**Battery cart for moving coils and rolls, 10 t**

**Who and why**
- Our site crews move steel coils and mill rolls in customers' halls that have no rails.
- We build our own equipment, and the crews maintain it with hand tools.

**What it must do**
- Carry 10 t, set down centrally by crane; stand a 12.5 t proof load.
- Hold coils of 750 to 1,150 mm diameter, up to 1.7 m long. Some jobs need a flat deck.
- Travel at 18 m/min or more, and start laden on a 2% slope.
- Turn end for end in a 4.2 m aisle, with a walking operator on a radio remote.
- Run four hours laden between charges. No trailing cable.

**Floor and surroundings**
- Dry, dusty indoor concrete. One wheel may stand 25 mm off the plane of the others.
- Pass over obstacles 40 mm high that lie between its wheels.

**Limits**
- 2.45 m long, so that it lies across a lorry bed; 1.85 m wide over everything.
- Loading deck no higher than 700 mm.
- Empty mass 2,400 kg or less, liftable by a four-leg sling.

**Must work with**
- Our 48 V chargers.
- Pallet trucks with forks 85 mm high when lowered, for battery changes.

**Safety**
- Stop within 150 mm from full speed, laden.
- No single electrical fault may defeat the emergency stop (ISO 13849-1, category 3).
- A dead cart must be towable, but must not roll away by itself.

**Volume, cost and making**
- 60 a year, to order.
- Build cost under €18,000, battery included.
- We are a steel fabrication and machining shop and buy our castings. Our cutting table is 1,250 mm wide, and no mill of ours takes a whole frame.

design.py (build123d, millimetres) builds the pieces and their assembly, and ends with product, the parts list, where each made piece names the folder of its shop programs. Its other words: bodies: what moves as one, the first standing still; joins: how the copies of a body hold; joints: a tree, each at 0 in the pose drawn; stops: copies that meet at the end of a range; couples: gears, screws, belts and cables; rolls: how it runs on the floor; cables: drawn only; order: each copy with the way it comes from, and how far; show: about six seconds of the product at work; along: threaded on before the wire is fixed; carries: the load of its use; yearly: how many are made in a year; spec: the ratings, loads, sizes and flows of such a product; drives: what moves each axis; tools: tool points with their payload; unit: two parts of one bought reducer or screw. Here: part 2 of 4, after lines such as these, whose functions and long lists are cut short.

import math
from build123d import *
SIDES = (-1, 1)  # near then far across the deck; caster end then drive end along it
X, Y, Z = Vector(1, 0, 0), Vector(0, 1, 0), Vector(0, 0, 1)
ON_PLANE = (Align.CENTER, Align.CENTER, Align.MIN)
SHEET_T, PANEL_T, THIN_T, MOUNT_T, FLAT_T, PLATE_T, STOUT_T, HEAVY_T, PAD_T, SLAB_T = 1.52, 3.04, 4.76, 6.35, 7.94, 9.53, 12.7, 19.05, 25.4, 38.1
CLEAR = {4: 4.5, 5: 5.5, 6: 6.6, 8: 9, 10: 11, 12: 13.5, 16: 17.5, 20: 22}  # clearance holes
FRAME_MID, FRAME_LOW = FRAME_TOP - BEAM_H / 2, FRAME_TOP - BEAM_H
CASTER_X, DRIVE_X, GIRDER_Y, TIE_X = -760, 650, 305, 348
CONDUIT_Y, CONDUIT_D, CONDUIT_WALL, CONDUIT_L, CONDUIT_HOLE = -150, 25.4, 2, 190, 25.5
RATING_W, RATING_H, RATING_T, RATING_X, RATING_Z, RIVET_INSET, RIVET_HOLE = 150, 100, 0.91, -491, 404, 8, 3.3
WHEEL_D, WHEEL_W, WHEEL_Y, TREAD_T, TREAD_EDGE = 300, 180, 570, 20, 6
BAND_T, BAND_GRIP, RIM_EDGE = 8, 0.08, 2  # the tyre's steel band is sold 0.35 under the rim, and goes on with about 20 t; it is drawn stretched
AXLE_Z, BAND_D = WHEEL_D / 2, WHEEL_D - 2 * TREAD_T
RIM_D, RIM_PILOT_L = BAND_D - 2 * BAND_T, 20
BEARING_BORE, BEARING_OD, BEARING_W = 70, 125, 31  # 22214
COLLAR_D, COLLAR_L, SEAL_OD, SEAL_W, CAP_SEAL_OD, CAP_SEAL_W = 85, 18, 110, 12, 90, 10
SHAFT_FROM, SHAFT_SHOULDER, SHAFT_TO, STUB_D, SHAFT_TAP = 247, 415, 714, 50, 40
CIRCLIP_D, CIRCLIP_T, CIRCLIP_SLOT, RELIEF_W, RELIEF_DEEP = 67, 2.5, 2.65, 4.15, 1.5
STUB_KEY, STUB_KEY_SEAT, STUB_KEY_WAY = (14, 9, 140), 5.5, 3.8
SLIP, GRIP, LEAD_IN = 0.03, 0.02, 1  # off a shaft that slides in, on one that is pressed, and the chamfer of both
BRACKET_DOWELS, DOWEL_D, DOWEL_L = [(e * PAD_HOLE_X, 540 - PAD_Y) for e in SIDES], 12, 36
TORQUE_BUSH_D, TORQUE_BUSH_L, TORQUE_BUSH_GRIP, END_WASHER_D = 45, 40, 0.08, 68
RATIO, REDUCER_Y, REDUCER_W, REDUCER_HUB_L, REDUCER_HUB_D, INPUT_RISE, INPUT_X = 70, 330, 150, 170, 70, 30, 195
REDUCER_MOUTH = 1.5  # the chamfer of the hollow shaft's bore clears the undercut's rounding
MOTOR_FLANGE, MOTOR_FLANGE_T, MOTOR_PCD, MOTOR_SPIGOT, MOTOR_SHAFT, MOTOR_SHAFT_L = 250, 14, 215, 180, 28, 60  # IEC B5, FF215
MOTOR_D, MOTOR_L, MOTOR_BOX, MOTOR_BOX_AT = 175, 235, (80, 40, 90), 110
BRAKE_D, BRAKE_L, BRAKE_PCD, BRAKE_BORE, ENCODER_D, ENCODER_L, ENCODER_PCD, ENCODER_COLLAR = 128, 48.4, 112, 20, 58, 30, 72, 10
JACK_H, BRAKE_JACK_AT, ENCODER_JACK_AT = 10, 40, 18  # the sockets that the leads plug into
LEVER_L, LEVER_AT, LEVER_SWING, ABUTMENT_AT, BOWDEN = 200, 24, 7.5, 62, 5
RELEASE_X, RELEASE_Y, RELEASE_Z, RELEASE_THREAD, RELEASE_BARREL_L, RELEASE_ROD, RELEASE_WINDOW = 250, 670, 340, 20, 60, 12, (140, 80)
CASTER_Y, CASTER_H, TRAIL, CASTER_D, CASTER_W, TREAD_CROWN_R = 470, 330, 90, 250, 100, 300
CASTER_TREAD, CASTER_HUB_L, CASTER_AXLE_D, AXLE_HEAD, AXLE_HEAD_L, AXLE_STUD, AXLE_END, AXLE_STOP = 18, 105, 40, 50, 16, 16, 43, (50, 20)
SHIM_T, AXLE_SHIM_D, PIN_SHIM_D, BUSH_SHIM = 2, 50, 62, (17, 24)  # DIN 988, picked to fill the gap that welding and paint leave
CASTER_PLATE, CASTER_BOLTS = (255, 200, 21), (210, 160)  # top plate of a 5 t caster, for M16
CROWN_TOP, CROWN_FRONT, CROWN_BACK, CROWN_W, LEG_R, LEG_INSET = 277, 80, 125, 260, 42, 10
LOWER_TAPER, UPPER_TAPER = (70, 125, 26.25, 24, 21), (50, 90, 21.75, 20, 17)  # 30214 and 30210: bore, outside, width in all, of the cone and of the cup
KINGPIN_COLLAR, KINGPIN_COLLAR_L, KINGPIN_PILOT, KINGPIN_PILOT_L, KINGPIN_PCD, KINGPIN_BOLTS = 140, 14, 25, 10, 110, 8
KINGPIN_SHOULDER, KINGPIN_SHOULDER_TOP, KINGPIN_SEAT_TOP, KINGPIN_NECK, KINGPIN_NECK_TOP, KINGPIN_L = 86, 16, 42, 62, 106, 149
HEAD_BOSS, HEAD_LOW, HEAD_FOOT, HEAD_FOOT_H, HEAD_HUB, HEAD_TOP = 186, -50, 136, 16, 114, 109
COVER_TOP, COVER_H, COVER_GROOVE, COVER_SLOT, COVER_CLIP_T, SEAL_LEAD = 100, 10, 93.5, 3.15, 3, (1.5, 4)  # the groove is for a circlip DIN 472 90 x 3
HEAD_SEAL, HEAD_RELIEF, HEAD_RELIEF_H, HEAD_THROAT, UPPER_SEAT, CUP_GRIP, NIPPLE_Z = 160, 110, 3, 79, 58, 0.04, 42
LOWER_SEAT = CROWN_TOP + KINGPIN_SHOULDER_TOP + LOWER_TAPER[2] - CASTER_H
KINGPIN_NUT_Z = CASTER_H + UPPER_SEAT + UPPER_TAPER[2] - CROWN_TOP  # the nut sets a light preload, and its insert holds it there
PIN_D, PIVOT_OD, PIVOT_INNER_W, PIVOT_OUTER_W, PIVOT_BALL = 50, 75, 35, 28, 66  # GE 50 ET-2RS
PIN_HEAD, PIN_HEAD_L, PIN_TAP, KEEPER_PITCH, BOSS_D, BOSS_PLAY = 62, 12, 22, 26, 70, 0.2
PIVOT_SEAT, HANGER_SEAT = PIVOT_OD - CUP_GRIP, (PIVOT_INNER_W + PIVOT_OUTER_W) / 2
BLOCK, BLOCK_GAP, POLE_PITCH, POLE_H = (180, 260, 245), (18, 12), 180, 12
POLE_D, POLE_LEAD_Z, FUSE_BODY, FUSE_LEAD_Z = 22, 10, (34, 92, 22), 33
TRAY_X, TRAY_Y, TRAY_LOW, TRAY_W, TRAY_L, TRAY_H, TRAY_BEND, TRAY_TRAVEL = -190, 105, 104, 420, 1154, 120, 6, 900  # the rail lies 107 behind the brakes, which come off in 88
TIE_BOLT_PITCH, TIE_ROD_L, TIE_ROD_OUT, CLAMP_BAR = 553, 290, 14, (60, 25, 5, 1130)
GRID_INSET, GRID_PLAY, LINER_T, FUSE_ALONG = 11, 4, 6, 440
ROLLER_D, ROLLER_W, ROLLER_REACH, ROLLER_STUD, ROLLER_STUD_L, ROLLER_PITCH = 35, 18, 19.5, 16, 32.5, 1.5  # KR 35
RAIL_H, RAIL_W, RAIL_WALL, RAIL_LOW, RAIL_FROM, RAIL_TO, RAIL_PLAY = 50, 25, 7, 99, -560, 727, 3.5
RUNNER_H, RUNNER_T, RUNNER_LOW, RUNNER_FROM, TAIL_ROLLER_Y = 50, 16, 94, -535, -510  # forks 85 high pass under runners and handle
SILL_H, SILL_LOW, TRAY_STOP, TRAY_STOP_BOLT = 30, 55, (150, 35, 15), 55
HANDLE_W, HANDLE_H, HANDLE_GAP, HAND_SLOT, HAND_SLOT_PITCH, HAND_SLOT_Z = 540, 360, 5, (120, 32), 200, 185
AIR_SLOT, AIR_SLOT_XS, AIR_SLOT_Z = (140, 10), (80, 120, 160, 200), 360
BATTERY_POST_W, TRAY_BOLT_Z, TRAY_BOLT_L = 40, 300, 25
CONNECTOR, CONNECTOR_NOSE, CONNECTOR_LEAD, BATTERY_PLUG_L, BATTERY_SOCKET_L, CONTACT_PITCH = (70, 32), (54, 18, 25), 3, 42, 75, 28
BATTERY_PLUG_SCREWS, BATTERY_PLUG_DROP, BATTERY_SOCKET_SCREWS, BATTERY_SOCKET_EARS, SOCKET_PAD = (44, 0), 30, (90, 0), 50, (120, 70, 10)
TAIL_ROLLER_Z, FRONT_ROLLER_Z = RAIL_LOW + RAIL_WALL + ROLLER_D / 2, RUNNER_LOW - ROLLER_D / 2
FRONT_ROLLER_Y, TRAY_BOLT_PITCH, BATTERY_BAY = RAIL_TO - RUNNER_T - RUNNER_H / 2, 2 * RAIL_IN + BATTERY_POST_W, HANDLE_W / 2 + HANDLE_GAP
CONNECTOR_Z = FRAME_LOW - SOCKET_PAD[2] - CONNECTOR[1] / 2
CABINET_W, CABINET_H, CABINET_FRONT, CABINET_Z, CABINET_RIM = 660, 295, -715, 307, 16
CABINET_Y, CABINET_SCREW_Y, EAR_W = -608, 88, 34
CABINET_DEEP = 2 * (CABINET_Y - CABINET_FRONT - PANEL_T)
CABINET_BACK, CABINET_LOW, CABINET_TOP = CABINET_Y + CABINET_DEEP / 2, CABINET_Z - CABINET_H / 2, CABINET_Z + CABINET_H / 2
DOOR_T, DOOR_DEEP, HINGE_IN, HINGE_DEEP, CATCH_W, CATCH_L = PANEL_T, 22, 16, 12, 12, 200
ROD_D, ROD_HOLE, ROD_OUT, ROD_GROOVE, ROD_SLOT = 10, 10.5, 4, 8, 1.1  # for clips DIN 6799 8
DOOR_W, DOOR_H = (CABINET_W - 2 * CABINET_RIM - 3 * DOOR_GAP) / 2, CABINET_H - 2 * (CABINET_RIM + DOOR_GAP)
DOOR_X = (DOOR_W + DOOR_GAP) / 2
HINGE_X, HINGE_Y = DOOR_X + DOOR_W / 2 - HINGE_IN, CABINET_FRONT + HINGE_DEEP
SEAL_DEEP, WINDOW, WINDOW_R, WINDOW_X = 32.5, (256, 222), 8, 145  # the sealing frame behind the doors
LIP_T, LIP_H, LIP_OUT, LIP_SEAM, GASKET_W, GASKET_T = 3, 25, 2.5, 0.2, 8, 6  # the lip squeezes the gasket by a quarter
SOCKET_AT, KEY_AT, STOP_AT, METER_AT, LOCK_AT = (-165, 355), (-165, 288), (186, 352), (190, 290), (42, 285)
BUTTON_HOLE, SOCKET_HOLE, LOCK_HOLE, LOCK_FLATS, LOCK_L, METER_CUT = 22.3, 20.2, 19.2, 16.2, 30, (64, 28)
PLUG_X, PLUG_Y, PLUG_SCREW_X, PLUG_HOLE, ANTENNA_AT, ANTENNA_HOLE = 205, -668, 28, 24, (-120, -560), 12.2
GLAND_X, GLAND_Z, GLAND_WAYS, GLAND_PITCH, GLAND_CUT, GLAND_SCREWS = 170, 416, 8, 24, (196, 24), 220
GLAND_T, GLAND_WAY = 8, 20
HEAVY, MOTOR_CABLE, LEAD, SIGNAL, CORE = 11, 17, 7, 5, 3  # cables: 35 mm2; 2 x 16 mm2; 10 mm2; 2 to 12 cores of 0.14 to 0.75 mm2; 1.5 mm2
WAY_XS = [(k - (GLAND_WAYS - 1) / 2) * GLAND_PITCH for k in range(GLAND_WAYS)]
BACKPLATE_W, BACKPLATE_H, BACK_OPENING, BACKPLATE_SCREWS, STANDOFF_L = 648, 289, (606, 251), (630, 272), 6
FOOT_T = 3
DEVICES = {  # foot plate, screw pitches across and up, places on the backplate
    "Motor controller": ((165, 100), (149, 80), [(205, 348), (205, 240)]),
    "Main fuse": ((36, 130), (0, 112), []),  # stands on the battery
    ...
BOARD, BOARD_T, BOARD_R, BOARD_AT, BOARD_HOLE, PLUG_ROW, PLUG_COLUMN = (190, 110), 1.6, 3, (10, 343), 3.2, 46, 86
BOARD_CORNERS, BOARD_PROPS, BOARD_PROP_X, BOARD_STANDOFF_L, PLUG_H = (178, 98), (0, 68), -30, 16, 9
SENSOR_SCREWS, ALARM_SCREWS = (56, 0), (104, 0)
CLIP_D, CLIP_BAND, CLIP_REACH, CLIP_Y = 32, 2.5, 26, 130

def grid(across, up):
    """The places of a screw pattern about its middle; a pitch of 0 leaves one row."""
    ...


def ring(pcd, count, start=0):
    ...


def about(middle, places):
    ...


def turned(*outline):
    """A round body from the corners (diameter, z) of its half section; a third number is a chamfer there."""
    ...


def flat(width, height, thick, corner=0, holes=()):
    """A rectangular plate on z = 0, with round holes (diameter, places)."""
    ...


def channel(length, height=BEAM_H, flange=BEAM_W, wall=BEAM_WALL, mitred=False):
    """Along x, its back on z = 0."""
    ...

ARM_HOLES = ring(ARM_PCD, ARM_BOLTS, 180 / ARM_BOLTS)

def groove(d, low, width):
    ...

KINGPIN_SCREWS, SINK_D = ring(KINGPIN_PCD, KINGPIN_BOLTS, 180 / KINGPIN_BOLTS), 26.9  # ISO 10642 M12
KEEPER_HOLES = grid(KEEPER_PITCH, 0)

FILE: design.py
def make_pin_keeper():
    with BuildPart() as keeper:
        with BuildSketch():
            Circle(PIN_HEAD / 2)
            with Locations(*KEEPER_HOLES):
                Circle(CLEAR[10] / 2, mode=Mode.SUBTRACT)
        extrude(amount=STOUT_T)
    return keeper.part


HEAD_SEAL_TOP, LOWER_BORE, UPPER_BORE = HEAD_LOW + SEAL_W + 4, LOWER_TAPER[1] - CUP_GRIP, UPPER_TAPER[1] - CUP_GRIP
HEAD_LOWER_BORE = [(HEAD_THROAT, LOWER_SEAT + HEAD_RELIEF_H), (HEAD_RELIEF, LOWER_SEAT + HEAD_RELIEF_H), (HEAD_RELIEF, LOWER_SEAT), (LOWER_BORE, LOWER_SEAT), (LOWER_BORE, HEAD_SEAL_TOP, LEAD_IN),
                   (HEAD_SEAL, HEAD_SEAL_TOP), (HEAD_SEAL, HEAD_LOW, LEAD_IN)]
HEAD_UPPER_BORE = [(UPPER_BORE, HEAD_TOP, LEAD_IN), (UPPER_BORE, UPPER_SEAT), (HEAD_THROAT, UPPER_SEAT)]
HEAD_UPPER_OUTSIDE = [(HEAD_FOOT, 0), (HEAD_FOOT, HEAD_FOOT_H, LEAD_IN), (HEAD_HUB + 6, HEAD_FOOT_H), (HEAD_HUB, HEAD_FOOT_H + 3), (HEAD_HUB, HEAD_TOP, LEAD_IN)]


def make_swivel_head():
    """The caster's top plate, with the seats of both bearings; z = 0 is its bolting face."""
    with BuildPart() as head:
        with BuildSketch(Plane.XY.offset(-CASTER_PLATE[2])):
            RectangleRounded(*CASTER_PLATE[:2], 12)
            Circle(HEAD_FOOT / 2, mode=Mode.SUBTRACT)
            with Locations(*grid(*CASTER_BOLTS)):
                Circle(16 / 2, mode=Mode.SUBTRACT)
        extrude(amount=CASTER_PLATE[2])
        add(turned((HEAD_BOSS, HEAD_LOW, LEAD_IN), (HEAD_BOSS, 0), *HEAD_UPPER_OUTSIDE, *HEAD_UPPER_BORE, *HEAD_LOWER_BORE))
        with Locations((0, 0, COVER_TOP)):
            Cylinder(COVER_GROOVE / 2, COVER_SLOT, align=ON_PLANE, mode=Mode.SUBTRACT)
        with Locations((0, -HEAD_HUB / 2, NIPPLE_Z)):
            Cylinder(6 / 2, 20, rotation=(90, 0, 0), mode=Mode.SUBTRACT)
            Cylinder(5 / 2, HEAD_HUB - HEAD_THROAT + 4, rotation=(90, 0, 0), mode=Mode.SUBTRACT)  # the grease way, between the bearings
    return head.part


KINGPIN_LOWER = [(KINGPIN_PILOT - 0.1, -KINGPIN_PILOT_L, LEAD_IN), (KINGPIN_PILOT - 0.1, 0), (KINGPIN_COLLAR, 0, 0.5)]
KINGPIN_UPPER = [(KINGPIN_COLLAR, KINGPIN_COLLAR_L - SEAL_LEAD[1]), (KINGPIN_COLLAR - 2 * SEAL_LEAD[0], KINGPIN_COLLAR_L),  # the seal goes on lip first
                 (KINGPIN_SHOULDER, KINGPIN_COLLAR_L), (KINGPIN_SHOULDER, KINGPIN_SHOULDER_TOP), (LOWER_TAPER[0] + GRIP, KINGPIN_SHOULDER_TOP),
                 (LOWER_TAPER[0] + GRIP, KINGPIN_SEAT_TOP, LEAD_IN), (KINGPIN_NECK, KINGPIN_SEAT_TOP), (KINGPIN_NECK, KINGPIN_NECK_TOP, LEAD_IN),
                 (UPPER_TAPER[0], KINGPIN_NECK_TOP), (UPPER_TAPER[0], KINGPIN_L, 1.2)]  # ends in M50 x 1.5
KINGPIN_RELIEF = (UPPER_TAPER[0] - 2.4, KINGPIN_NUT_Z - 2, 3)


def make_kingpin():
    with BuildPart() as pin:
        add(turned((0, -KINGPIN_PILOT_L), *KINGPIN_LOWER, *KINGPIN_UPPER, (0, KINGPIN_L)))
        add(groove(*KINGPIN_RELIEF), mode=Mode.SUBTRACT)
        with Locations(*KINGPIN_SCREWS):
            Cylinder(12 / 2, KINGPIN_COLLAR_L, align=ON_PLANE, mode=Mode.SUBTRACT)
    return pin.part


def make_fork_crown():
    """z = 0 is its underside; the wheels trail toward +x."""
    with BuildPart() as crown:
        with BuildSketch():
            with Locations(((CROWN_BACK - CROWN_FRONT) / 2, 0)):
                RectangleRounded(CROWN_FRONT + CROWN_BACK, CROWN_W, 12)
            Circle(KINGPIN_PILOT / 2, mode=Mode.SUBTRACT)
        extrude(amount=HEAVY_T)
        with Locations(Plane(origin=(0, 0, 0), x_dir=X, z_dir=-Z)):
            with Locations(*KINGPIN_SCREWS):
                CounterSinkHole(CLEAR[12] / 2, SINK_D / 2, 2 * HEAVY_T, counter_sink_angle=90)
    return crown.part


def make_fork_leg():
    """Its origin is the axle."""
    top = CROWN_TOP - HEAVY_T - CASTER_D / 2
    corners = [Vector(LEG_INSET - CROWN_FRONT - TRAIL, top), Vector(CROWN_BACK - LEG_INSET - TRAIL, top)]
    touches = [c.normalized().rotate(Axis.Z, -s * math.degrees(math.acos(LEG_R / c.length))) * LEG_R for c, s in zip(corners, SIDES)]
    with BuildPart() as leg:
        with BuildSketch():
            Circle(LEG_R)
            Polygon(touches[0], touches[1], corners[1], corners[0], align=None)
            Circle(CASTER_AXLE_D / 2 + 0.2, mode=Mode.SUBTRACT)
        extrude(amount=STOUT_T)
    return leg.part


FORK_W = 2 * (CASTER_HUB_L + SHIM_T + STOUT_T)
AXLE_SHOULDER = FORK_W - 1  # short of the leg's face, so that the nut clamps legs, shims and bearings
AXLE_SHANK = [(CASTER_AXLE_D - SLIP, 0), (CASTER_AXLE_D - SLIP, AXLE_SHOULDER, LEAD_IN), (AXLE_STUD, AXLE_SHOULDER), (AXLE_STUD, FORK_W + AXLE_END, 1.5)]  # ends in M16
AXLE_RELIEF = (AXLE_STUD - 2 * RELIEF_DEEP, AXLE_SHOULDER, RELIEF_W)


def make_caster_axle():
    with BuildPart() as axle:
        with BuildSketch():
            RegularPolygon(AXLE_HEAD / 2, 6, major_radius=False)
        extrude(amount=-AXLE_HEAD_L)
        add(turned((0, 0), *AXLE_SHANK, (0, FORK_W + AXLE_END)))
        add(groove(*AXLE_RELIEF), mode=Mode.SUBTRACT)
    return axle.part


def make_axle_stop():
    """Stands against a flat of the axle's head, so that the axle can't turn."""
    return flat(*AXLE_STOP, PLATE_T, 2)


# ---------------------------------------------------------------- Battery tray and cabinet

def folded(width, leg, t, r):
    """The section of a U that stands on y = 0, with inner radius r."""
    with BuildSketch() as section:
        RectangleRounded(width, 3 * leg, r + t, align=(Align.CENTER, Align.MIN))
        with Locations((0, t)):
            RectangleRounded(width - 2 * t, 3 * leg, r, align=(Align.CENTER, Align.MIN), mode=Mode.SUBTRACT)
        Rectangle(width, leg, align=(Align.CENTER, Align.MIN), mode=Mode.INTERSECT)
    return section.sketch


def pan(width, length, deep, t, r):
    """A floor on z = 0 with four flanges folded up, its corners open."""
    across, along = folded(width, deep, t, r), folded(length, deep, t, r)
    with BuildPart() as tray:
        extrude(Plane.XZ * across, amount=length / 2 - r - t, both=True)
        extrude(Plane.YZ * along, amount=width / 2 - r - t, both=True)
    return tray.part


TIE_BOLTS = [(0, k * TIE_BOLT_PITCH) for k in (-1, 0, 1)]
FUSE_SCREWS = about((0, FUSE_ALONG), grid(*DEVICES["Main fuse"][1]))
BLOCK_PLACES = [(k * (BLOCK[0] + BLOCK_GAP[0]) / 2, (row - 1.5) * (BLOCK[1] + BLOCK_GAP[1])) for k in SIDES for row in range(4)]


def make_battery_tray():
    with BuildPart() as tray:
        add(pan(TRAY_W, TRAY_L, TRAY_H, THIN_T, TRAY_BEND))
        with Locations(*TIE_BOLTS):
            Cylinder(CLEAR[10] / 2, 3 * THIN_T, mode=Mode.SUBTRACT)
    return tray.part


def battery_windows(play, thick):
    with BuildPart() as frame:
        add(flat(TRAY_W - 2 * GRID_INSET, TRAY_L - 2 * GRID_INSET, thick, 4, [(CLEAR[10], TIE_BOLTS)]))
        with BuildSketch():
            with Locations(*BLOCK_PLACES):
                RectangleRounded(BLOCK[0] + play, BLOCK[1] + play, 6)
        extrude(amount=thick, mode=Mode.SUBTRACT)
    return frame.part


def make_battery_grid():
    """Lies on the tray's floor, located by the tie rods, with a window for each block that leaves room for its tolerance and swelling."""
    return battery_windows(GRID_PLAY, FLAT_T)


def make_battery_liner():
    """Stuck on the grid; it centres the blocks, and gives where one is over size."""
    return battery_windows(0, LINER_T)


RUNNER_L, RUNNER_Y, RUNNER_Z = RAIL_TO - RUNNER_FROM, (RUNNER_FROM + RAIL_TO) / 2, RUNNER_LOW + RUNNER_H / 2
RUNNER_HOLE = (TAIL_ROLLER_Y - RUNNER_Y, TAIL_ROLLER_Z - RUNNER_Z)


def make_tray_runner():
    return flat(RUNNER_L, RUNNER_H, RUNNER_T, holes=[(ROLLER_STUD, [RUNNER_HOLE])])


TRAY_BOLTS = about((0, TRAY_BOLT_Z - RUNNER_LOW), grid(TRAY_BOLT_PITCH, 0))
BATTERY_PLUG_TAPS = about((0, CONNECTOR_Z - BATTERY_PLUG_DROP - RUNNER_LOW), grid(*BATTERY_PLUG_SCREWS))


def make_tray_handle():
    """The drawer's front, flush with the skirts: it carries the battery's plug, and its slots air the blocks. y = 0 is its lower edge, level with the runners."""
    with BuildPart() as handle:
        with BuildSketch():
            RectangleRounded(HANDLE_W, HANDLE_H, 5, align=(Align.CENTER, Align.MIN))
            with Locations(*about((0, HAND_SLOT_Z - RUNNER_LOW), grid(HAND_SLOT_PITCH, 0))):
                SlotOverall(*HAND_SLOT, mode=Mode.SUBTRACT)
            with Locations(*[(k * x, AIR_SLOT_Z - RUNNER_LOW) for k in SIDES for x in AIR_SLOT_XS]):
                SlotOverall(*AIR_SLOT, rotation=90, mode=Mode.SUBTRACT)
            for d, places in ((CLEAR[10], TRAY_BOLTS), (5, BATTERY_PLUG_TAPS)):
                with Locations(*places):
                    Circle(d / 2, mode=Mode.SUBTRACT)
        extrude(amount=FLAT_T)
    return handle.part


def make_tray_stop():
    """Lies in a rail and stops the tray's roller. A pallet truck then runs in lengthwise, a fork under each runner; with both stops unbolted it draws the tray clear of the deck."""
    return flat(*TRAY_STOP, holes=[(10, [(TRAY_STOP_BOLT, 0)])])


def make_clamp_bar():
    with BuildPart() as bar:
        add(channel(CLAMP_BAR[3], *CLAMP_BAR[:3]))
        for d, places in ((CLEAR[10], TIE_BOLTS), (5, FUSE_SCREWS)):
            with Locations(*[(y, x) for x, y in places]):
                Cylinder(d / 2, 3 * CLAMP_BAR[2], mode=Mode.SUBTRACT)
    return bar.part


# The shell's origin is the middle of its back, outside; y is up and z points to the doors.
SHELL_W = CABINET_W - 2 * PANEL_T
STANDOFF_D, CLINCH_D = {3: 4.2, 5: 7.1}, 6.4
GLAND_PLACES = [(s * GLAND_X, GLAND_Z - CABINET_Z) for s in SIDES]
GLAND_SCREW_PLACES = [place for middle in GLAND_PLACES for place in about(middle, grid(GLAND_SCREWS, 0))]
STANDOFF_PLACES = grid(*BACKPLATE_SCREWS) + grid(BACKPLATE_SCREWS[0] / 3, BACKPLATE_SCREWS[1]) + grid(BACKPLATE_SCREWS[0], 0)
PLUG_SCREW_PLACES = about((PLUG_X, PLUG_Y), grid(2 * PLUG_SCREW_X, 0))
ROOF_HOLES = [(ROD_HOLE, s * HINGE_X, HINGE_Y) for s in SIDES]
FLOOR_HOLES = ROOF_HOLES + [(PLUG_HOLE, PLUG_X, PLUG_Y), (ANTENNA_HOLE, *ANTENNA_AT)] + [(CLINCH_D, *place) for place in PLUG_SCREW_PLACES]


def make_cabinet_shell():
    """Roof, floor, and the rim of the back."""
    section = folded(CABINET_H, CABINET_DEEP, SHEET_T, SHEET_T)
    with BuildPart() as shell:
        extrude(Plane.YZ * section, amount=SHELL_W / 2, both=True)
        with BuildSketch():
            RectangleRounded(*BACK_OPENING, WINDOW_R)
            with Locations(*STANDOFF_PLACES):
                Circle(STANDOFF_D[5] / 2)
        extrude(amount=SHEET_T, mode=Mode.SUBTRACT)
        for edge, holes in ((1, ROOF_HOLES), (-1, FLOOR_HOLES)):
            for d, x, y in holes:
                with Locations((x, edge * CABINET_H / 2, CABINET_BACK - y)):
                    Cylinder(d / 2, 3 * SHEET_T, rotation=(90, 0, 0), mode=Mode.SUBTRACT)
    return shell.part


SIDE_H, EAR_HOLE_Z = FRAME_LOW - CABINET_LOW, TIE_X - SHELL_W / 2


def make_cabinet_side():
    """z = 0 is its inner face and y = 0 its lower edge; the ear at its top hangs the cabinet from the frame."""
    with BuildPart() as side:
        with BuildSketch(Plane.YZ) as section:
            Polygon((0, 0), (SIDE_H, 0), (SIDE_H, EAR_W), (SIDE_H - PANEL_T, EAR_W), (SIDE_H - PANEL_T, PANEL_T), (0, PANEL_T), align=None)
            fillet(section.vertices().sort_by_distance((SIDE_H, 0))[0], 2 * PANEL_T)
            fillet(section.vertices().sort_by_distance((SIDE_H - PANEL_T, PANEL_T))[0], PANEL_T)
        extrude(amount=CABINET_DEEP / 2, both=True)
        with Locations(*[(s * CABINET_SCREW_Y, SIDE_H, EAR_HOLE_Z) for s in SIDES]):
            Cylinder(CLEAR[8] / 2, 3 * PANEL_T, rotation=(90, 0, 0), mode=Mode.SUBTRACT)
    return side.part


def make_cabinet_front():
    """Its rim stops the open doors."""
    with BuildPart() as front:
        with BuildSketch():
            Rectangle(CABINET_W, CABINET_H)
            RectangleRounded(CABINET_W - 2 * CABINET_RIM, CABINET_H - 2 * CABINET_RIM, 1, mode=Mode.SUBTRACT)
        extrude(amount=PANEL_T)
    return front.part


def on_door(side, place):
    """A door lies on its face with z into the cabinet, so its x runs against the cart's."""
    return side * DOOR_X - place[0], place[1] - CABINET_Z


def door_cutouts(side):
    with BuildSketch() as cuts:
        if side < 0:
            for d, place in ((SOCKET_HOLE, SOCKET_AT), (BUTTON_HOLE, KEY_AT)):
                with Locations(on_door(side, place)):
                    Circle(d / 2)
        else:
            with Locations(on_door(side, LOCK_AT)):
                Circle(LOCK_HOLE / 2)
                Rectangle(LOCK_FLATS, 2 * LOCK_HOLE, mode=Mode.INTERSECT)
            with Locations(on_door(side, STOP_AT)):
                Circle(BUTTON_HOLE / 2)
            with Locations(on_door(side, METER_AT)):
                RectangleRounded(*METER_CUT, 1)
    return cuts.sketch


def hinge_holes(side):
    return [(side * (DOOR_X - HINGE_X), edge * DOOR_H / 2, HINGE_DEEP) for edge in SIDES]


def door(side):
    cuts = door_cutouts(side)
    with BuildPart() as leaf:
        add(pan(DOOR_W, DOOR_H, DOOR_DEEP, DOOR_T, DOOR_T))
        extrude(cuts, amount=DOOR_T, mode=Mode.SUBTRACT)
        with Locations(*hinge_holes(side)):
            Cylinder(ROD_HOLE / 2, 3 * DOOR_T, rotation=(90, 0, 0), mode=Mode.SUBTRACT)
    return leaf.part


def make_left_door():
    return door(-1)


def make_right_door():
    return door(1)


def make_door_catch():
    """Reaches from the left door's edge behind the right door's, so that one lock holds both."""
    return flat(CATCH_W, CATCH_L, DOOR_T, 2)


ROD_HALF = CABINET_H / 2 + ROD_OUT


def make_hinge_rod():
    with BuildPart() as rod:
        add(turned((0, -ROD_HALF), (ROD_D, -ROD_HALF, 0.5), (ROD_D, ROD_HALF, 0.5), (0, ROD_HALF)))
        for low in (-CABINET_H / 2 - ROD_SLOT, CABINET_H / 2):
            add(groove(ROD_GROOVE, low, ROD_SLOT), mode=Mode.SUBTRACT)
    return rod.part


def make_door_frame():
    """Welded in all round behind the doors; the lock's cam catches behind its middle post."""
    with BuildPart() as frame:
        with BuildSketch():
            Rectangle(SHELL_W, CABINET_H - 2 * SHEET_T)
            with Locations(*grid(2 * WINDOW_X, 0)):
                RectangleRounded(*WINDOW, WINDOW_R, mode=Mode.SUBTRACT)
        extrude(amount=PANEL_T)
    return frame.part


def window_band(width):
    """A band round a window, whose middle line is the lip's."""
    with BuildSketch() as band:
        for out, mode in ((LIP_OUT + width / 2, Mode.ADD), (LIP_OUT - width / 2, Mode.SUBTRACT)):
            RectangleRounded(*[size + 2 * out for size in WINDOW], WINDOW_R + out, mode=mode)
    return band.sketch


def make_door_lip():
    """Flat bar on edge round a window, its ends meeting below; it presses into the door's gasket."""
    band = window_band(LIP_T)
    with BuildPart() as lip:
        extrude(band, amount=LIP_H)
        Box(LIP_SEAM, WINDOW[1], 3 * LIP_H, align=(Align.CENTER, Align.MAX, Align.CENTER), mode=Mode.SUBTRACT)
    return lip.part


def make_door_gasket():
    band = window_band(GASKET_W)
    with BuildPart() as gasket:
        extrude(band, amount=GASKET_T)
    return gasket.part


DEVICE_SCREWS = [place for _, screws, places in DEVICES.values() for middle in places for place in about(middle, grid(*screws))]
BOARD_SCREWS = grid(*BOARD_CORNERS) + about((BOARD_PROP_X, 0), grid(*BOARD_PROPS))
BOARD_SCREW_PLACES = about(BOARD_AT, BOARD_SCREWS)


def make_backplate():
    """Fitted out and wired on the bench, and screwed to the coated cabinet from behind."""
    middle = (0, -CABINET_Z)
    holes = [(CLEAR[5], STANDOFF_PLACES), (5, about(middle, DEVICE_SCREWS) + GLAND_SCREW_PLACES), (STANDOFF_D[3], about(middle, BOARD_SCREW_PLACES))]
    with BuildPart() as plate:
        add(flat(BACKPLATE_W, BACKPLATE_H, MOUNT_T, 4, holes))
        with BuildSketch():
            with Locations(*GLAND_PLACES):
                RectangleRounded(*GLAND_CUT, 3)
        extrude(amount=MOUNT_T, mode=Mode.SUBTRACT)
    return plate.part


def make_backplate_gasket():
    """The standoffs pass through it, and set its squeeze."""
    with BuildPart() as gasket:
        with BuildSketch():
            RectangleRounded(BACKPLATE_W, BACKPLATE_H, 4)
            RectangleRounded(*BACK_OPENING, WINDOW_R, mode=Mode.SUBTRACT)
            with Locations(*STANDOFF_PLACES):
                Circle(STANDOFF_D[5] / 2 + 0.2, mode=Mode.SUBTRACT)
        extrude(amount=GASKET_T)
    return gasket.part


def make_interface_board():
    return flat(*BOARD, BOARD_T, BOARD_R, [(BOARD_HOLE, BOARD_SCREWS)])


# ---------------------------------------------------------------- Bought: fasteners

def hexagon(flats, low, high):
    with BuildPart() as prism:
        with BuildSketch(Plane.XY.offset(low)):
            RegularPolygon(flats / 2, 6, major_radius=False)
        extrude(amount=high - low)
    return prism.part


def shank(d, length):
    return turned((0, -length), (d, -length, 0.1 * d), (d, 0), (0, 0))


FLANGE_BOLTS = {8: (13, 8.1, 18, 1.2), 10: (15, 9.2, 22.3, 1.5), 12: (16, 11.5, 26.6, 1.8), 16: (21, 14.4, 35, 2.4)}  # DIN 6921: flats, head, flange, its edge
HEX_SIZES = {10: (16, 6.4, 8.4, 11.4), 16: (24, 10, 14.8, 19.6), 20: (30, 12.5, 18, 24)}  # flats, bolt's head, nut, nut with its insert
PAN_HEADS = {3: (5.6, 2.4), 4: (8, 3.1), 5: (9.5, 3.7), 6: (12, 4.6), 8: (16, 6)}


def make_flange_bolt(d, length):
    flats, head, flange, edge = FLANGE_BOLTS[d]
    with BuildPart() as bolt:
        add(hexagon(flats, 0, head))
        add(turned((0, 0), (flange, 0), (flange, edge), (flats - 1, edge + 0.22 * (flange - flats)), (0, edge + 0.22 * (flange - flats))))
        add(shank(d, length))
    return bolt.part


def make_hex_bolt(d, length):
    with BuildPart() as bolt:
        add(hexagon(HEX_SIZES[d][0], 0, HEX_SIZES[d][1]))
        add(shank(d, length))
    return bolt.part


def make_threaded_rod(d, length):
    return turned((0, -length), (d, -length, 0.06 * d), (d, 0), (0, 0))


def make_nyloc_nut(d):
    flats, _, high, over_all = HEX_SIZES[d]
    with BuildPart() as nut:
        add(hexagon(flats, 0, high))
        add(turned((0, high), (0.94 * flats, high), (0.8 * flats, over_all), (0, over_all)))
        Hole(d / 2)
    return nut.part


def make_plain_nut(d):
    flats, _, high, _ = HEX_SIZES[d]
    with BuildPart() as nut:
        add(hexagon(flats, 0, high))
        Hole(d / 2)
    return nut.part


def make_pan_screw(d, length):
    head, high = PAN_HEADS[d]
    with BuildPart() as screw:
        add(turned((0, 0), (head, 0), (head, 0.45 * high), (0.85 * head, 0.8 * high), (0.6 * head, high), (0, high)))
        add(shank(d, length))
        with Locations((0, 0, high)):
            for turn in (0, 90):
                Box(0.5 * head, 0.12 * head, high, rotation=(0, 0, turn), mode=Mode.SUBTRACT)
    return screw.part


def make_cap_screw(d, length, head, key):
    with BuildPart() as screw:
        add(turned((0, 0), (head, 0), (head, d, 0.1 * d), (0, d)))
        add(shank(d, length))
        add(hexagon(key, d / 2, d), mode=Mode.SUBTRACT)
    return screw.part


def make_sunk_screw(d, length, key):
    with BuildPart() as screw:
        add(turned((0, -length), (d, -length, 0.1 * d), (d, (d - SINK_D) / 2), (SINK_D, 0), (0, 0)))
        add(hexagon(key, -0.36 * d, 0), mode=Mode.SUBTRACT)
    return screw.part


def make_set_screw(d, length, key):
    with BuildPart() as screw:
        add(shank(d, length))
        add(hexagon(key, -0.4 * d, 0), mode=Mode.SUBTRACT)
    return screw.part


def make_sleeve(bore, outside, length):
    return turned((bore, 0), (outside, 0), (outside, length), (bore, length))


def make_clinch_nut():
    return turned((5, -0.9), (CLINCH_D, -0.9), (CLINCH_D, 0), (8.7, 0), (8.7, 2), (5, 2))


def make_dowel():
    return turned((0, 0), (DOWEL_D, 0, 1.2), (DOWEL_D, DOWEL_L, 1.2), (0, DOWEL_L))


def make_key(width, high, length):
    """Stands along z, its underside on x = 0."""
    with BuildPart() as key:
        with BuildSketch(Plane.YZ):
            SlotOverall(length, width, rotation=90)
        extrude(amount=high)
    return key.part


def make_locknut(d, outside, high, slot):
    with BuildPart() as nut:
        add(turned((d, 0), (outside, 0, 1), (outside, high, 2), (d, high)))
        with PolarLocations(outside / 2, 4):
            Box(slot, slot, 3 * high, mode=Mode.SUBTRACT)
    return nut.part


def make_circlip(bore, outside, thick, gap):
    with BuildPart() as clip:
        add(make_sleeve(bore, outside, thick))
        Box(gap, outside, 3 * thick, align=(Align.CENTER, Align.MAX, Align.CENTER), mode=Mode.SUBTRACT)
    return clip.part


def make_bore_circlip(groove_d, thick, wide=7.6, lug=8.6, hole=3.5, gap=12):
    """Sprung into its groove; it thins toward its lugs, which have holes for the pliers."""
    outer = groove_d / 2
    with BuildPart() as clip:
        with BuildSketch():
            Circle(outer)
            with Locations((0, -0.2 * wide)):
                Circle(outer - 0.8 * wide, mode=Mode.SUBTRACT)
            with Locations((0, -outer)):
                Rectangle(gap + 4 * hole, 2 * lug)
            Circle(outer, mode=Mode.INTERSECT)
            Rectangle(gap, groove_d, align=(Align.CENTER, Align.MAX), mode=Mode.SUBTRACT)
            with Locations(*about((0, lug - hole - outer), grid(gap + 2 * hole, 0))):
                Circle(hole / 2, mode=Mode.SUBTRACT)
        extrude(amount=thick)
    return clip.part


def make_eye_bolt():
    """DIN 580 M24; the four lift the empty cart only."""
    with BuildPart() as eye:
        add(turned((0, -36), (24, -36, 2.4), (24, 0), (50, 0), (50, 8), (12, 18), (0, 18)))
        with Locations(Location((0, 0, 46), (90, 0, 0))):
            Torus(35, 10, rotation=(0, 0, 90))
    return eye.part


def make_rivet():
    grip = RATING_T + PANEL_T
    return turned((0, -grip - 3.2), (3.4, -grip - 3.2), (4.6, -grip - 1.2), (4.6, -grip), (3.2, -grip), (3.2, 0), (6.7, 0), (6.7, 0.45), (3, 1.3), (0, 1.3))

def make_grease_nipple():
    with BuildPart() as nipple:
        add(shank(6, 5.5))
        add(hexagon(7, 0, 3))
        add(turned((0, 3), (6, 3), (4.9, 4.4), (4.9, 5.8), (6.5, 6.8), (6.5, 7.9), (3.2, 10.5), (0, 10.5)))
    return nipple.part


def make_cable_clip():
    """A lined P-clip: the screw stands on the z axis, and the bundle runs along y."""
    with BuildPart() as clip:
        with BuildSketch(Plane.XZ):
            with Locations((CLIP_REACH, CLIP_D / 2 + CLIP_BAND)):
                Circle(CLIP_D / 2 + CLIP_BAND)
            with Locations((-8, 0)):
                Rectangle(CLIP_REACH + 8, 2, align=Align.MIN)
            with Locations((CLIP_REACH, CLIP_D / 2 + CLIP_BAND)):
                Circle(CLIP_D / 2, mode=Mode.SUBTRACT)
        extrude(amount=7.5, both=True)
        Cylinder(CLEAR[6] / 2, 6, mode=Mode.SUBTRACT)
    return clip.part


# ---------------------------------------------------------------- Bought: bearings, seals, wheels and rollers

def make_lip_seal(d, outside, width):
    """Its open side faces +z."""
    step = (outside - d) / 4
    return turned((d + step, 0), (outside, 0, 0.6), (outside, width), (outside - step, width), (outside - step, 0.3 * width), (d + 1.6 * step, 0.3 * width), (d + 1.6 * step, 0.9 * width), (d + step, 0.9 * width), (d, 0.72 * width), (d, 0.65 * width), (d + step, 0.3 * width))


def make_end_cover():
    seat = UPPER_TAPER[1]
    return turned((0, COVER_H), (seat + 0.8, COVER_H, 0.6), (seat + 0.8, 0, 0.6), (seat - 5, 0), (seat - 5, COVER_H - 2), (0, COVER_H - 2))


def spherical_race(radius, middle=BEARING_W / 2):
    with BuildPart() as ball:
        with Locations((0, 0, middle)):
            Sphere(radius)
    return ball.part


def make_wheel_bearing_outer():
    with BuildPart() as outer:
        add(turned((0, 0), (BEARING_OD, 0, 1), (BEARING_OD, BEARING_W, 1), (0, BEARING_W)))
        add(spherical_race(56.5), mode=Mode.SUBTRACT)
    return outer.part


def make_wheel_bearing_inner():
    """The inner ring with its two rows of rollers."""
    with BuildPart() as inner:
        add(turned((BEARING_BORE, 0, 1), (84, 0), (84, 2.5), (120, 2.5), (120, 14), (88, 14), (88, 17), (120, 17), (120, BEARING_W - 2.5), (84, BEARING_W - 2.5), (84, BEARING_W), (BEARING_BORE, BEARING_W, 1)))
        add(spherical_race(56.42), mode=Mode.INTERSECT)
    return inner.part


def make_pivot_bearing_outer():
    with BuildPart() as outer:
        add(turned((0, HANGER_SEAT - PIVOT_OUTER_W), (PIVOT_OD, HANGER_SEAT - PIVOT_OUTER_W, 1), (PIVOT_OD, HANGER_SEAT, 1), (0, HANGER_SEAT)))
        add(spherical_race(PIVOT_BALL / 2, PIVOT_INNER_W / 2), mode=Mode.SUBTRACT)
    return outer.part


def make_pivot_bearing_inner():
    with BuildPart() as inner:
        add(turned((PIN_D, 0, 0.6), (PIVOT_OD, 0), (PIVOT_OD, PIVOT_INNER_W), (PIN_D, PIVOT_INNER_W, 0.6)))
        add(spherical_race(PIVOT_BALL / 2 - 0.03, PIVOT_INNER_W / 2), mode=Mode.INTERSECT)
    return inner.part


def raceway(outside, z):
    """The diameter inside a taper bearing's cup, z from its back."""
    return 0.82 * outside + 2 * z * math.tan(math.radians(16))


def make_taper_cup(bore, outside, width, cone_w, cup_w):
    """Its back lies on z = 0."""
    return turned((raceway(outside, 0), 0), (outside, 0, 1.5), (outside, cup_w), (raceway(outside, cup_w), cup_w))


def make_taper_cone(bore, outside, width, cone_w, cup_w):
    """The inner ring with its rollers."""
    front, back = bore + 0.25 * (outside - bore), bore + 0.45 * (outside - bore)
    rollers = [(raceway(outside, z) - 0.1, z) for z in (3, cup_w - 1)]
    return turned((bore, width - cone_w), (front, width - cone_w), (front, 3), *rollers, (back, cup_w + 1), (back, width), (bore, width, 1.5))


def make_tyre():
    """The polyurethane, cast on its band."""
    return turned((BAND_D, -WHEEL_W / 2), (WHEEL_D, -WHEEL_W / 2, TREAD_EDGE), (WHEEL_D, WHEEL_W / 2, TREAD_EDGE), (BAND_D, WHEEL_W / 2))


def make_tyre_band():
    """A worn tyre is pressed off over the bearing housings, which stay on the shaft."""
    return turned((RIM_D - BAND_GRIP, -WHEEL_W / 2, LEAD_IN), (BAND_D, -WHEEL_W / 2), (BAND_D, WHEEL_W / 2), (RIM_D - BAND_GRIP, WHEEL_W / 2, LEAD_IN))


CASTER_RIM, CASTER_RACE = CASTER_D - 2 * CASTER_TREAD, 72


def make_caster_wheel_centre():
    half = [(CASTER_RACE + 0.1, CASTER_W / 2), (112, CASTER_W / 2), (118, 9), (CASTER_RIM - 26, 9), (CASTER_RIM - 18, CASTER_W / 2), (CASTER_RIM, CASTER_W / 2)]
    rib = [(60, -CASTER_W / 2 + 24), (60, CASTER_W / 2 - 24), (CASTER_RACE + 0.1, CASTER_W / 2 - 24)]
    return turned(*half, *[(d, -z) for d, z in half[::-1]], (CASTER_RACE + 0.1, -CASTER_W / 2 + 24), *rib)


def make_caster_wheel_tread():
    with BuildPart() as tread:
        with BuildSketch(Plane.XZ):
            with Locations((CASTER_RIM / 2, 0)):
                Rectangle(2 * CASTER_TREAD, CASTER_W, align=(Align.MIN, Align.CENTER))
            with Locations((CASTER_D / 2 - TREAD_CROWN_R, 0)):
                Circle(TREAD_CROWN_R, mode=Mode.INTERSECT)
        revolve(axis=Axis.Z)
    return tread.part


def make_caster_wheel_bearings():
    """The inner rings and balls of its two bearings, and the sleeve between them."""
    half = [(CASTER_AXLE_D, CASTER_HUB_L / 2), (54, CASTER_HUB_L / 2), (54, CASTER_W / 2 - 1), (CASTER_RACE, CASTER_W / 2 - 1), (CASTER_RACE, CASTER_W / 2 - 23.9), (52, CASTER_W / 2 - 23.9)]
    return turned(*half, *[(d, -z) for d, z in half[::-1]])


def make_torque_bush():
    half = [(16.2, TORQUE_BUSH_L / 2), (28, TORQUE_BUSH_L / 2), (28, 16), (41, 14), (41, 16), (TORQUE_BUSH_D + TORQUE_BUSH_GRIP, 16)]
    return turned(*half, *[(d, -z) for d, z in half[::-1]])


def make_roller_stud():
    """Its collar bears on z = 0, and its shank points to -z."""
    collar = ROLLER_REACH - ROLLER_W
    with BuildPart() as stud:
        add(turned((0, -ROLLER_STUD_L), (ROLLER_STUD, -ROLLER_STUD_L, 1), (ROLLER_STUD, 0), (27, 0), (27, collar + 2), (22, collar + 2), (22, ROLLER_REACH - 2), (27, ROLLER_REACH - 2), (27, ROLLER_REACH), (0, ROLLER_REACH)))
        add(hexagon(8, ROLLER_REACH - 5, ROLLER_REACH), mode=Mode.SUBTRACT)
    return stud.part


def make_roller_ring():
    """The outer ring with its needles."""
    half = [(ROLLER_D, ROLLER_W / 2, 0.6), (27.2, ROLLER_W / 2), (27.2, ROLLER_W / 2 - 2.1), (22.05, ROLLER_W / 2 - 2.1)]
    return turned(*[(d, ROLLER_REACH - ROLLER_W / 2 + s * z, *edge) for s in SIDES for d, z, *edge in half[::s]])


# ---------------------------------------------------------------- Bought: reducer, motor, brake and encoder

# The reducer's output lies along z through its origin, y is up, and the input comes from +x.
INPUT_PLANE = Plane(origin=(INPUT_X, INPUT_RISE, 0), x_dir=-Z, z_dir=X)
MOTOR_HOLES, BRAKE_HOLES, ENCODER_HOLES = ring(MOTOR_PCD, 4, 45), ring(BRAKE_PCD, 3, -90), grid(ENCODER_PCD, 0)


def make_reducer_case():
    with BuildPart() as case:
        with BuildSketch():
            with Locations((25, 20)):
                RectangleRounded(260, 230, 45)
        extrude(amount=REDUCER_W / 2, both=True)
        chamfer(case.edges().filter_by(Plane.XY), 6)
        with Locations(INPUT_PLANE):
            add(turned((0, -70), (136, -70), (136, -18), (MOTOR_FLANGE, -18), (MOTOR_FLANGE, 0, 1), (MOTOR_SPIGOT + 0.05, 0), (MOTOR_SPIGOT + 0.05, -4.5), (0, -4.5)))
            with Locations(*MOTOR_HOLES):
                Cylinder(12 / 2, 38, mode=Mode.SUBTRACT)
            Cylinder(45.1 / 2, 200, mode=Mode.SUBTRACT)
            add(turned((0, -46.1), (75.1, -46.1), (75.1, -29.9), (0, -29.9)), mode=Mode.SUBTRACT)  # seat of the input bearing
        with BuildSketch():  # the oil room
            with Locations((21, 20)):
                RectangleRounded(232, 210, 38)
        extrude(amount=REDUCER_W / 2 - 24, both=True, mode=Mode.SUBTRACT)
        Cylinder(REDUCER_HUB_D / 2 + 0.05, 2 * REDUCER_W, mode=Mode.SUBTRACT)
        with Locations(*[(x, y, s * REDUCER_W / 2) for x, y in ARM_HOLES for s in SIDES]):
            Cylinder(12 / 2, 42, mode=Mode.SUBTRACT)
    return case.part


def make_reducer_output():
    with BuildPart() as output:
        add(turned((STUB_D, -REDUCER_HUB_L / 2, REDUCER_MOUTH), (REDUCER_HUB_D, -REDUCER_HUB_L / 2, 1), (REDUCER_HUB_D, 30), (110, 30), (110, 15), (164, 15), (164, 50.9), (REDUCER_HUB_D, 50.9), (REDUCER_HUB_D, REDUCER_HUB_L / 2, 1),
                   (STUB_D, REDUCER_HUB_L / 2, REDUCER_MOUTH)))
        Box(STUB_D / 2 + STUB_KEY_WAY, STUB_KEY[0], 2 * REDUCER_HUB_L, align=(Align.MIN, Align.CENTER, Align.CENTER), mode=Mode.SUBTRACT)
    return output.part


def make_reducer_input():
    """The pinion shaft with its bearing, bored and keyed for the motor; z = 0 is the motor's flange."""
    with BuildPart() as pinion:
        add(turned((0, -138), (28, -138), (28, -104), (45, -104), (45, -46), (75, -46), (75, -30), (45, -30), (45, -6), (MOTOR_SHAFT + SLIP, -6), (MOTOR_SHAFT + SLIP, -MOTOR_SHAFT_L - 2), (0, -MOTOR_SHAFT_L - 2)))
        with Locations((0, 0, -MOTOR_SHAFT_L - 2)):
            Box(8, MOTOR_SHAFT / 2 + 3.3, MOTOR_SHAFT_L, align=(Align.CENTER, Align.MIN, Align.MIN), mode=Mode.SUBTRACT)
    return pinion.part


MOTOR_BOX_TOP = MOTOR_D / 2 - 12 + MOTOR_BOX[1]


def jack(d, y, z):
    """A keyed socket that stands on a unit's top, which lies at y."""
    with BuildPart() as socket:
        with BuildSketch(Plane.XZ.offset(-y - JACK_H)):
            with Locations((0, z)):
                Circle(d / 2)
                Rectangle(d / 2 + 1, 2, align=(Align.MIN, Align.CENTER))
        extrude(amount=JACK_H + 2)
    return socket.part


def make_motor_stator():
    """Its flange lies on z = 0 and its shaft points to -z."""
    with BuildPart() as stator:
        add(turned((30.1, -4), (MOTOR_SPIGOT, -4, 0.5), (MOTOR_SPIGOT, 0), (MOTOR_FLANGE, 0), (MOTOR_FLANGE, MOTOR_FLANGE_T, 1), (MOTOR_D, MOTOR_FLANGE_T), (MOTOR_D, MOTOR_L, 2), (30.1, MOTOR_L),
                   (30.1, MOTOR_L - 20), (122, MOTOR_L - 20), (122, 20), (30.1, 20)))
        with Locations((0, MOTOR_BOX_TOP, MOTOR_BOX_AT)):
            Box(*MOTOR_BOX, align=(Align.CENTER, Align.MAX, Align.CENTER))  # terminal box
        add(jack(30, MOTOR_BOX_TOP, MOTOR_BOX_AT))
        with Locations(*MOTOR_HOLES):
            Cylinder(CLEAR[12] / 2, 30, mode=Mode.SUBTRACT)
        with Locations(*[(x, y, MOTOR_L) for x, y in BRAKE_HOLES]):
            Cylinder(6 / 2, 32, mode=Mode.SUBTRACT)
    return stator.part


def make_motor_rotor():
    """Armature, commutator and shaft, with its keys in."""
    tail = MOTOR_L + BRAKE_L + ENCODER_L + ENCODER_COLLAR
    with BuildPart() as rotor:
        add(turned((0, -MOTOR_SHAFT_L), (MOTOR_SHAFT, -MOTOR_SHAFT_L, 1), (MOTOR_SHAFT, 0), (30, 0), (30, 20.1), (42, 20.1), (42, 34), (120, 34), (120, 170), (72, 170), (72, MOTOR_L - 20.1), (30, MOTOR_L - 20.1),
                   (30, MOTOR_L), (BRAKE_BORE, MOTOR_L), (BRAKE_BORE, MOTOR_L + 24), (12, MOTOR_L + 24), (12, tail, 0.5), (0, tail)))
        for width, reach, low, length in ((8, MOTOR_SHAFT / 2 + 3, 4 - MOTOR_SHAFT_L, 48), (6, BRAKE_BORE / 2 + 2.5, MOTOR_L + 2, 16)):
            with Locations((0, 0, low)):
                Box(width, reach, length, align=(Align.CENTER, Align.MIN, Align.MIN))
    return rotor.part


def make_brake_body():
    """Coil and armature plate, on three spacer sleeves. Its arm holds the Bowden cable's sheath, and a switch that opens as soon as the lever leaves its rest."""
    arm = [(2 - BRAKE_D / 2, BRAKE_L - 7), (10 - LEVER_L, ABUTMENT_AT), (-10 - LEVER_L, ABUTMENT_AT)]
    with BuildPart() as body:
        add(turned((35, 9.05), (BRAKE_D - 1, 9.05), (BRAKE_D - 1, 16), (BRAKE_D, 16), (BRAKE_D, BRAKE_L, 1.2), (35, BRAKE_L)))
        with BuildSketch(Plane.XZ):
            Polygon(*[(x, z + 5) for x, z in arm], *arm[::-1], align=None)
            with Locations((-BRAKE_D / 2 - 24, BRAKE_L + 4)):
                Rectangle(28, 16)  # the switch
        extrude(amount=10, both=True)
        with Locations((-LEVER_L, 0, ABUTMENT_AT)):
            Cylinder(BOWDEN / 2 + 0.25, 20, mode=Mode.SUBTRACT)
        with Locations(*BRAKE_HOLES):
            Cylinder(10 / 2, 10, align=ON_PLANE)
            Cylinder(6.4 / 2, BRAKE_L, align=ON_PLANE, mode=Mode.SUBTRACT)
        with Locations(*[(x, y, BRAKE_L) for x, y in ENCODER_HOLES]):
            Cylinder(4 / 2, 20, mode=Mode.SUBTRACT)
        add(jack(14, BRAKE_D / 2, BRAKE_JACK_AT))
    return body.part


def make_brake_lever():
    """A yoke on two pivots, and an arm along -x. It lifts the brake only while it is pulled, so that a dead cart can be towed; let go, the brake's springs bring it back."""
    yoke = BRAKE_D / 2 + 3
    with BuildPart() as lever:
        with BuildSketch():
            Circle(yoke + 4)
            Circle(yoke, mode=Mode.SUBTRACT)
            with Locations((6, 0)):
                Rectangle(BRAKE_D, 2 * BRAKE_D, align=(Align.MAX, Align.CENTER), mode=Mode.INTERSECT)
        extrude(amount=7, both=True)
        with Locations(*grid(0, BRAKE_D + 5)):
            Cylinder(8 / 2, 5, rotation=(90, 0, 0))
        with Locations((-yoke - 2, 0)):
            Box(LEVER_L - yoke + 6, 14, 6, align=(Align.MAX, Align.CENTER, Align.CENTER))
    return lever.part


def make_release_barrel():
    """Its collar bears on z = 0; both cables' sheaths end in its tail."""
    bore = RELEASE_ROD + 0.2
    return turned((bore, -RELEASE_BARREL_L), (RELEASE_THREAD, -RELEASE_BARREL_L, 1), (RELEASE_THREAD, 0), (30, 0), (30, 6, 1), (bore, 6))


def make_release_handle():
    with BuildPart() as handle:
        add(turned((0, -RELEASE_BARREL_L), (RELEASE_ROD, -RELEASE_BARREL_L), (RELEASE_ROD, 6), (16, 6), (16, 50), (0, 50)))
        with Locations(Location((0, 0, 50), (0, 90, 0))):
            add(turned((0, -45), (22, -45, 3), (22, 45, 3), (0, 45)))
    return handle.part


def make_brake_disc():
    with BuildPart() as disc:
        add(turned((BRAKE_BORE, 0.05), (100, 0.05), (100, 9), (34, 9), (34, 20), (BRAKE_BORE, 20)))
        Box(6, BRAKE_BORE / 2 + 2.8, 50, align=(Align.CENTER, Align.MIN, Align.CENTER), mode=Mode.SUBTRACT)
    return disc.part


def make_encoder_body():
    with BuildPart() as body:
        add(turned((20.1, 0), (ENCODER_PCD + 12, 0), (ENCODER_PCD + 12, 2), (ENCODER_D, 2), (ENCODER_D, ENCODER_L, 2), (20.1, ENCODER_L), (20.1, 16), (44, 16), (44, 12), (20.1, 12)))
        with Locations(*ENCODER_HOLES):
            Cylinder(CLEAR[4] / 2, 6, mode=Mode.SUBTRACT)
        add(jack(14, ENCODER_D / 2, ENCODER_JACK_AT))
    return body.part


def make_encoder_hub():
    """The hollow shaft with its code disc, and the collar for a set screw."""
    with BuildPart() as hub:
        add(turned((12, 2), (20, 2), (20, 12.1), (42, 12.1), (42, 15.9), (20, 15.9), (20, ENCODER_L + ENCODER_COLLAR), (12, ENCODER_L + ENCODER_COLLAR)))
        with Locations((0, 0, ENCODER_L + ENCODER_COLLAR / 2)):
            Cylinder(4 / 2, 20, rotation=(90, 0, 0), align=ON_PLANE, mode=Mode.SUBTRACT)
    return hub.part


# ---------------------------------------------------------------- Bought: electrics

# Terminals of each unit: x, y and height over the face that it stands on
TERMINALS = {
    "Motor controller": {"plus": (-45, 24, 62), "minus": (-15, -24, 62), "motor": (38, -10, 62), "signal": (-50, -26, 56)},
    "Main fuse": {"in": (0, -32, 40), "out": (0, 32, 40)},
    "Fuse block": {"control": (0, 36, 40), "in": (0, 0, 40), "charge": (0, -36, 40)},
    "Isolator": {"in": (18, 22, 52), "out": (-18, 22, 52)},
    "Contactor": {"in": (-18, 10, 80), "out": (18, 10, 80), "coil": (0, -18, 74)},
    "Pre-charge unit": {"in": (-12, 0, 30), "out": (12, 0, 30)},
    "Converter": {"plus": (-28, 22, 41), "minus": (-28, -22, 41), "out": (28, 0, 41)},
    "Receiver": {"signal": (0, -18, 46), "aerial": (-32, 18, 46)},
}


def device(name, width, height, deep):
    """A case on its foot plate, with its terminals standing out in front."""
    foot, screws, _ = DEVICES[name]
    with BuildPart() as unit:
        add(flat(*foot, FOOT_T, 4, [(CLEAR[5], grid(*screws))]))
        add(flat(width, height, deep, 4))
        for x, y, high in TERMINALS[name].values():
            with Locations((x, y)):
                Cylinder(7, high, align=ON_PLANE)
    return unit.part


def make_motor_controller():
    with BuildPart() as controller:
        add(device("Motor controller", 132, 96, 50))
        with Locations((38, 28, 50)):
            with GridLocations(8, 0, 6, 1):
                Box(3, 34, 8, align=ON_PLANE)  # cooling fins
    return controller.part


def make_main_fuse():
    with BuildPart() as fuse:
        add(device("Main fuse", *FUSE_BODY))
        with Locations((0, 0, FUSE_BODY[2])):
            Box(22, 40, 10, align=ON_PLANE)  # the link
    return fuse.part


def make_fuse_cover():
    """Clips over the holder and both studs; the leads leave toward +x."""
    width, length, high = FUSE_BODY
    with BuildPart() as cover:
        with Locations((0, 0, high - 8)):
            add(flat(width + 4, length + 4, 30, 6))
            add(flat(width, length, 28, 4), mode=Mode.SUBTRACT)
        with BuildSketch(Plane.YZ):
            with Locations(*[(y, FUSE_LEAD_Z) for _, y, _ in TERMINALS["Main fuse"].values()]):
                Circle(HEAVY / 2 + 0.5)
        extrude(amount=width, mode=Mode.SUBTRACT)
    return cover.part


def make_pole_cap():
    """Grips a pole and hides its lug and bolt; the lead leaves through its spout, toward +y."""
    with BuildPart() as cap:
        add(turned((0, 0), (POLE_D + 8, 0), (POLE_D + 8, POLE_H + 12, 3), (0, POLE_H + 12)))
        with Locations(Location((0, 0, POLE_LEAD_Z), (-90, 0, 0))):
            Cylinder(HEAVY / 2 + 2.5, 28, align=ON_PLANE)
            Cylinder(HEAVY / 2 + 0.1, 28, align=ON_PLANE, mode=Mode.SUBTRACT)
        Cylinder(POLE_D / 2 - 0.2, POLE_H + 9, align=ON_PLANE, mode=Mode.SUBTRACT)
    return cap.part


def connector_nose(play=0):
    """Its two cut corners are the key."""
    with BuildSketch() as nose:
        Rectangle(CONNECTOR_NOSE[0] + play, CONNECTOR_NOSE[1] + play)
        chamfer(nose.vertices().group_by(Axis.Y)[0], 6)
    return nose.sketch


def make_battery_plug():
    """Stands on the drawer's front, z = 0, with a lead entering each flank; its live contacts lie deep in its nose."""
    nose, tip = connector_nose(), BATTERY_PLUG_L + CONNECTOR_NOSE[2]
    with BuildPart() as plug:
        add(flat(*CONNECTOR, BATTERY_PLUG_L, 3))
        with Locations((0, -BATTERY_PLUG_DROP)):
            add(flat(CONNECTOR[0], 40, FOOT_T, 3, [(CLEAR[5], grid(*BATTERY_PLUG_SCREWS))]))
        extrude(nose, amount=tip)
        chamfer(plug.edges().group_by(Axis.Z)[-1], CONNECTOR_LEAD)
        with Locations(*[(x, y, tip) for x, y in grid(CONTACT_PITCH, 0)]):
            Cylinder(8 / 2, 2 * CONNECTOR_NOSE[2], mode=Mode.SUBTRACT)
    return plug.part


def make_battery_socket():
    """Hangs by its ears, its mouth on z = 0."""
    mouth, deep = connector_nose(0.6), CONNECTOR_NOSE[2] + 1
    with BuildPart() as socket:
        add(flat(*CONNECTOR, BATTERY_SOCKET_L, 2))
        extrude(mouth, amount=deep, mode=Mode.SUBTRACT)
        chamfer(socket.faces().sort_by(Axis.Z)[0].inner_wires()[0].edges(), CONNECTOR_LEAD)
        with Locations(*grid(CONTACT_PITCH, 0)):
            add(turned((0, 8), (8, 8, 1), (8, deep), (0, deep)))
        with Locations(Location((0, CONNECTOR[1] / 2, BATTERY_SOCKET_EARS), (90, 0, 0))):
            add(flat(BATTERY_SOCKET_SCREWS[0] + 18, 30, FOOT_T, 4, [(CLEAR[5], grid(*BATTERY_SOCKET_SCREWS))]))
    return socket.part


def make_fuse_block():
    with BuildPart() as block:
        add(device("Fuse block", 34, 92, 22))
        with Locations(*[(x, y, 22) for x, y in grid(0, 36)]):
            Box(14, 16, 8, align=ON_PLANE)  # the links
    return block.part


def make_isolator():
    """Its terminals are shrouded and lie above its shaft, which brings the handle out in front of all the leads."""
    with BuildPart() as isolator:
        add(device("Isolator", 56, 64, 44))
        with Locations((0, -12, 44)):
            Cylinder(17, 10, align=ON_PLANE)
            Cylinder(6, 86, align=ON_PLANE)
        with Locations((0, -12, 130)):
            Box(46, 12, 24, align=ON_PLANE)  # its handle
    return isolator.part


def make_contactor():
    return device("Contactor", 62, 56, 68)


def make_precharge_unit():
    return device("Pre-charge unit", 44, 30, 22)


def make_converter():
    return device("Converter", 80, 72, 35)


def make_receiver():
    return device("Receiver", 90, 72, 40)


def make_battery_block():
    with BuildPart() as block:
        add(flat(*BLOCK, 6))
        with Locations(*grid(0, POLE_PITCH)):
            Cylinder(POLE_D / 2, BLOCK[2] + POLE_H, align=ON_PLANE)
        with Locations((0, 0, BLOCK[2])):
            with GridLocations(0, 42, 1, 3):
                Cylinder(13, 4, align=ON_PLANE)  # valve caps
    return block.part


def make_gland_strip():
    return flat(GLAND_SCREWS + 16, 36, GLAND_T, 6, [(CLEAR[5], grid(GLAND_SCREWS, 0)), (GLAND_WAY, [(x, 0) for x in WAY_XS])])


def make_grommet(bore):
    """Seals and grips a cable in one way of a gland strip; without a bore it is a blanking plug."""
    return turned((bore, -GLAND_T), (GLAND_WAY + 0.4, -GLAND_T, 1), (GLAND_WAY + 0.4, 0), (GLAND_WAY + 3, 0), (GLAND_WAY + 3, 1.5, 0.5), (bore, 1.5))


def make_conduit_bush():
    """Pushed over the tube's end, which lies on z = 0."""
    bore = CONDUIT_D - 2 * CONDUIT_WALL
    return turned((CONDUIT_D - 0.08, -10), (CONDUIT_D + 4, -10), (CONDUIT_D + 4, 4, 1), (bore, 4, 1.5), (bore, 0), (CONDUIT_D - 0.08, 0))


def make_obstacle_sensor():
    with BuildPart() as sensor:
        add(flat(SENSOR_SCREWS[0] + 16, 40, FOOT_T, 4, [(CLEAR[5], grid(*SENSOR_SCREWS))]))
        add(flat(38, 70, 56, 5))
        with Locations(*[(x, y, 56) for x, y in grid(0, 28)]):
            Cylinder(10, 4, align=ON_PLANE)  # lenses
    return sensor.part
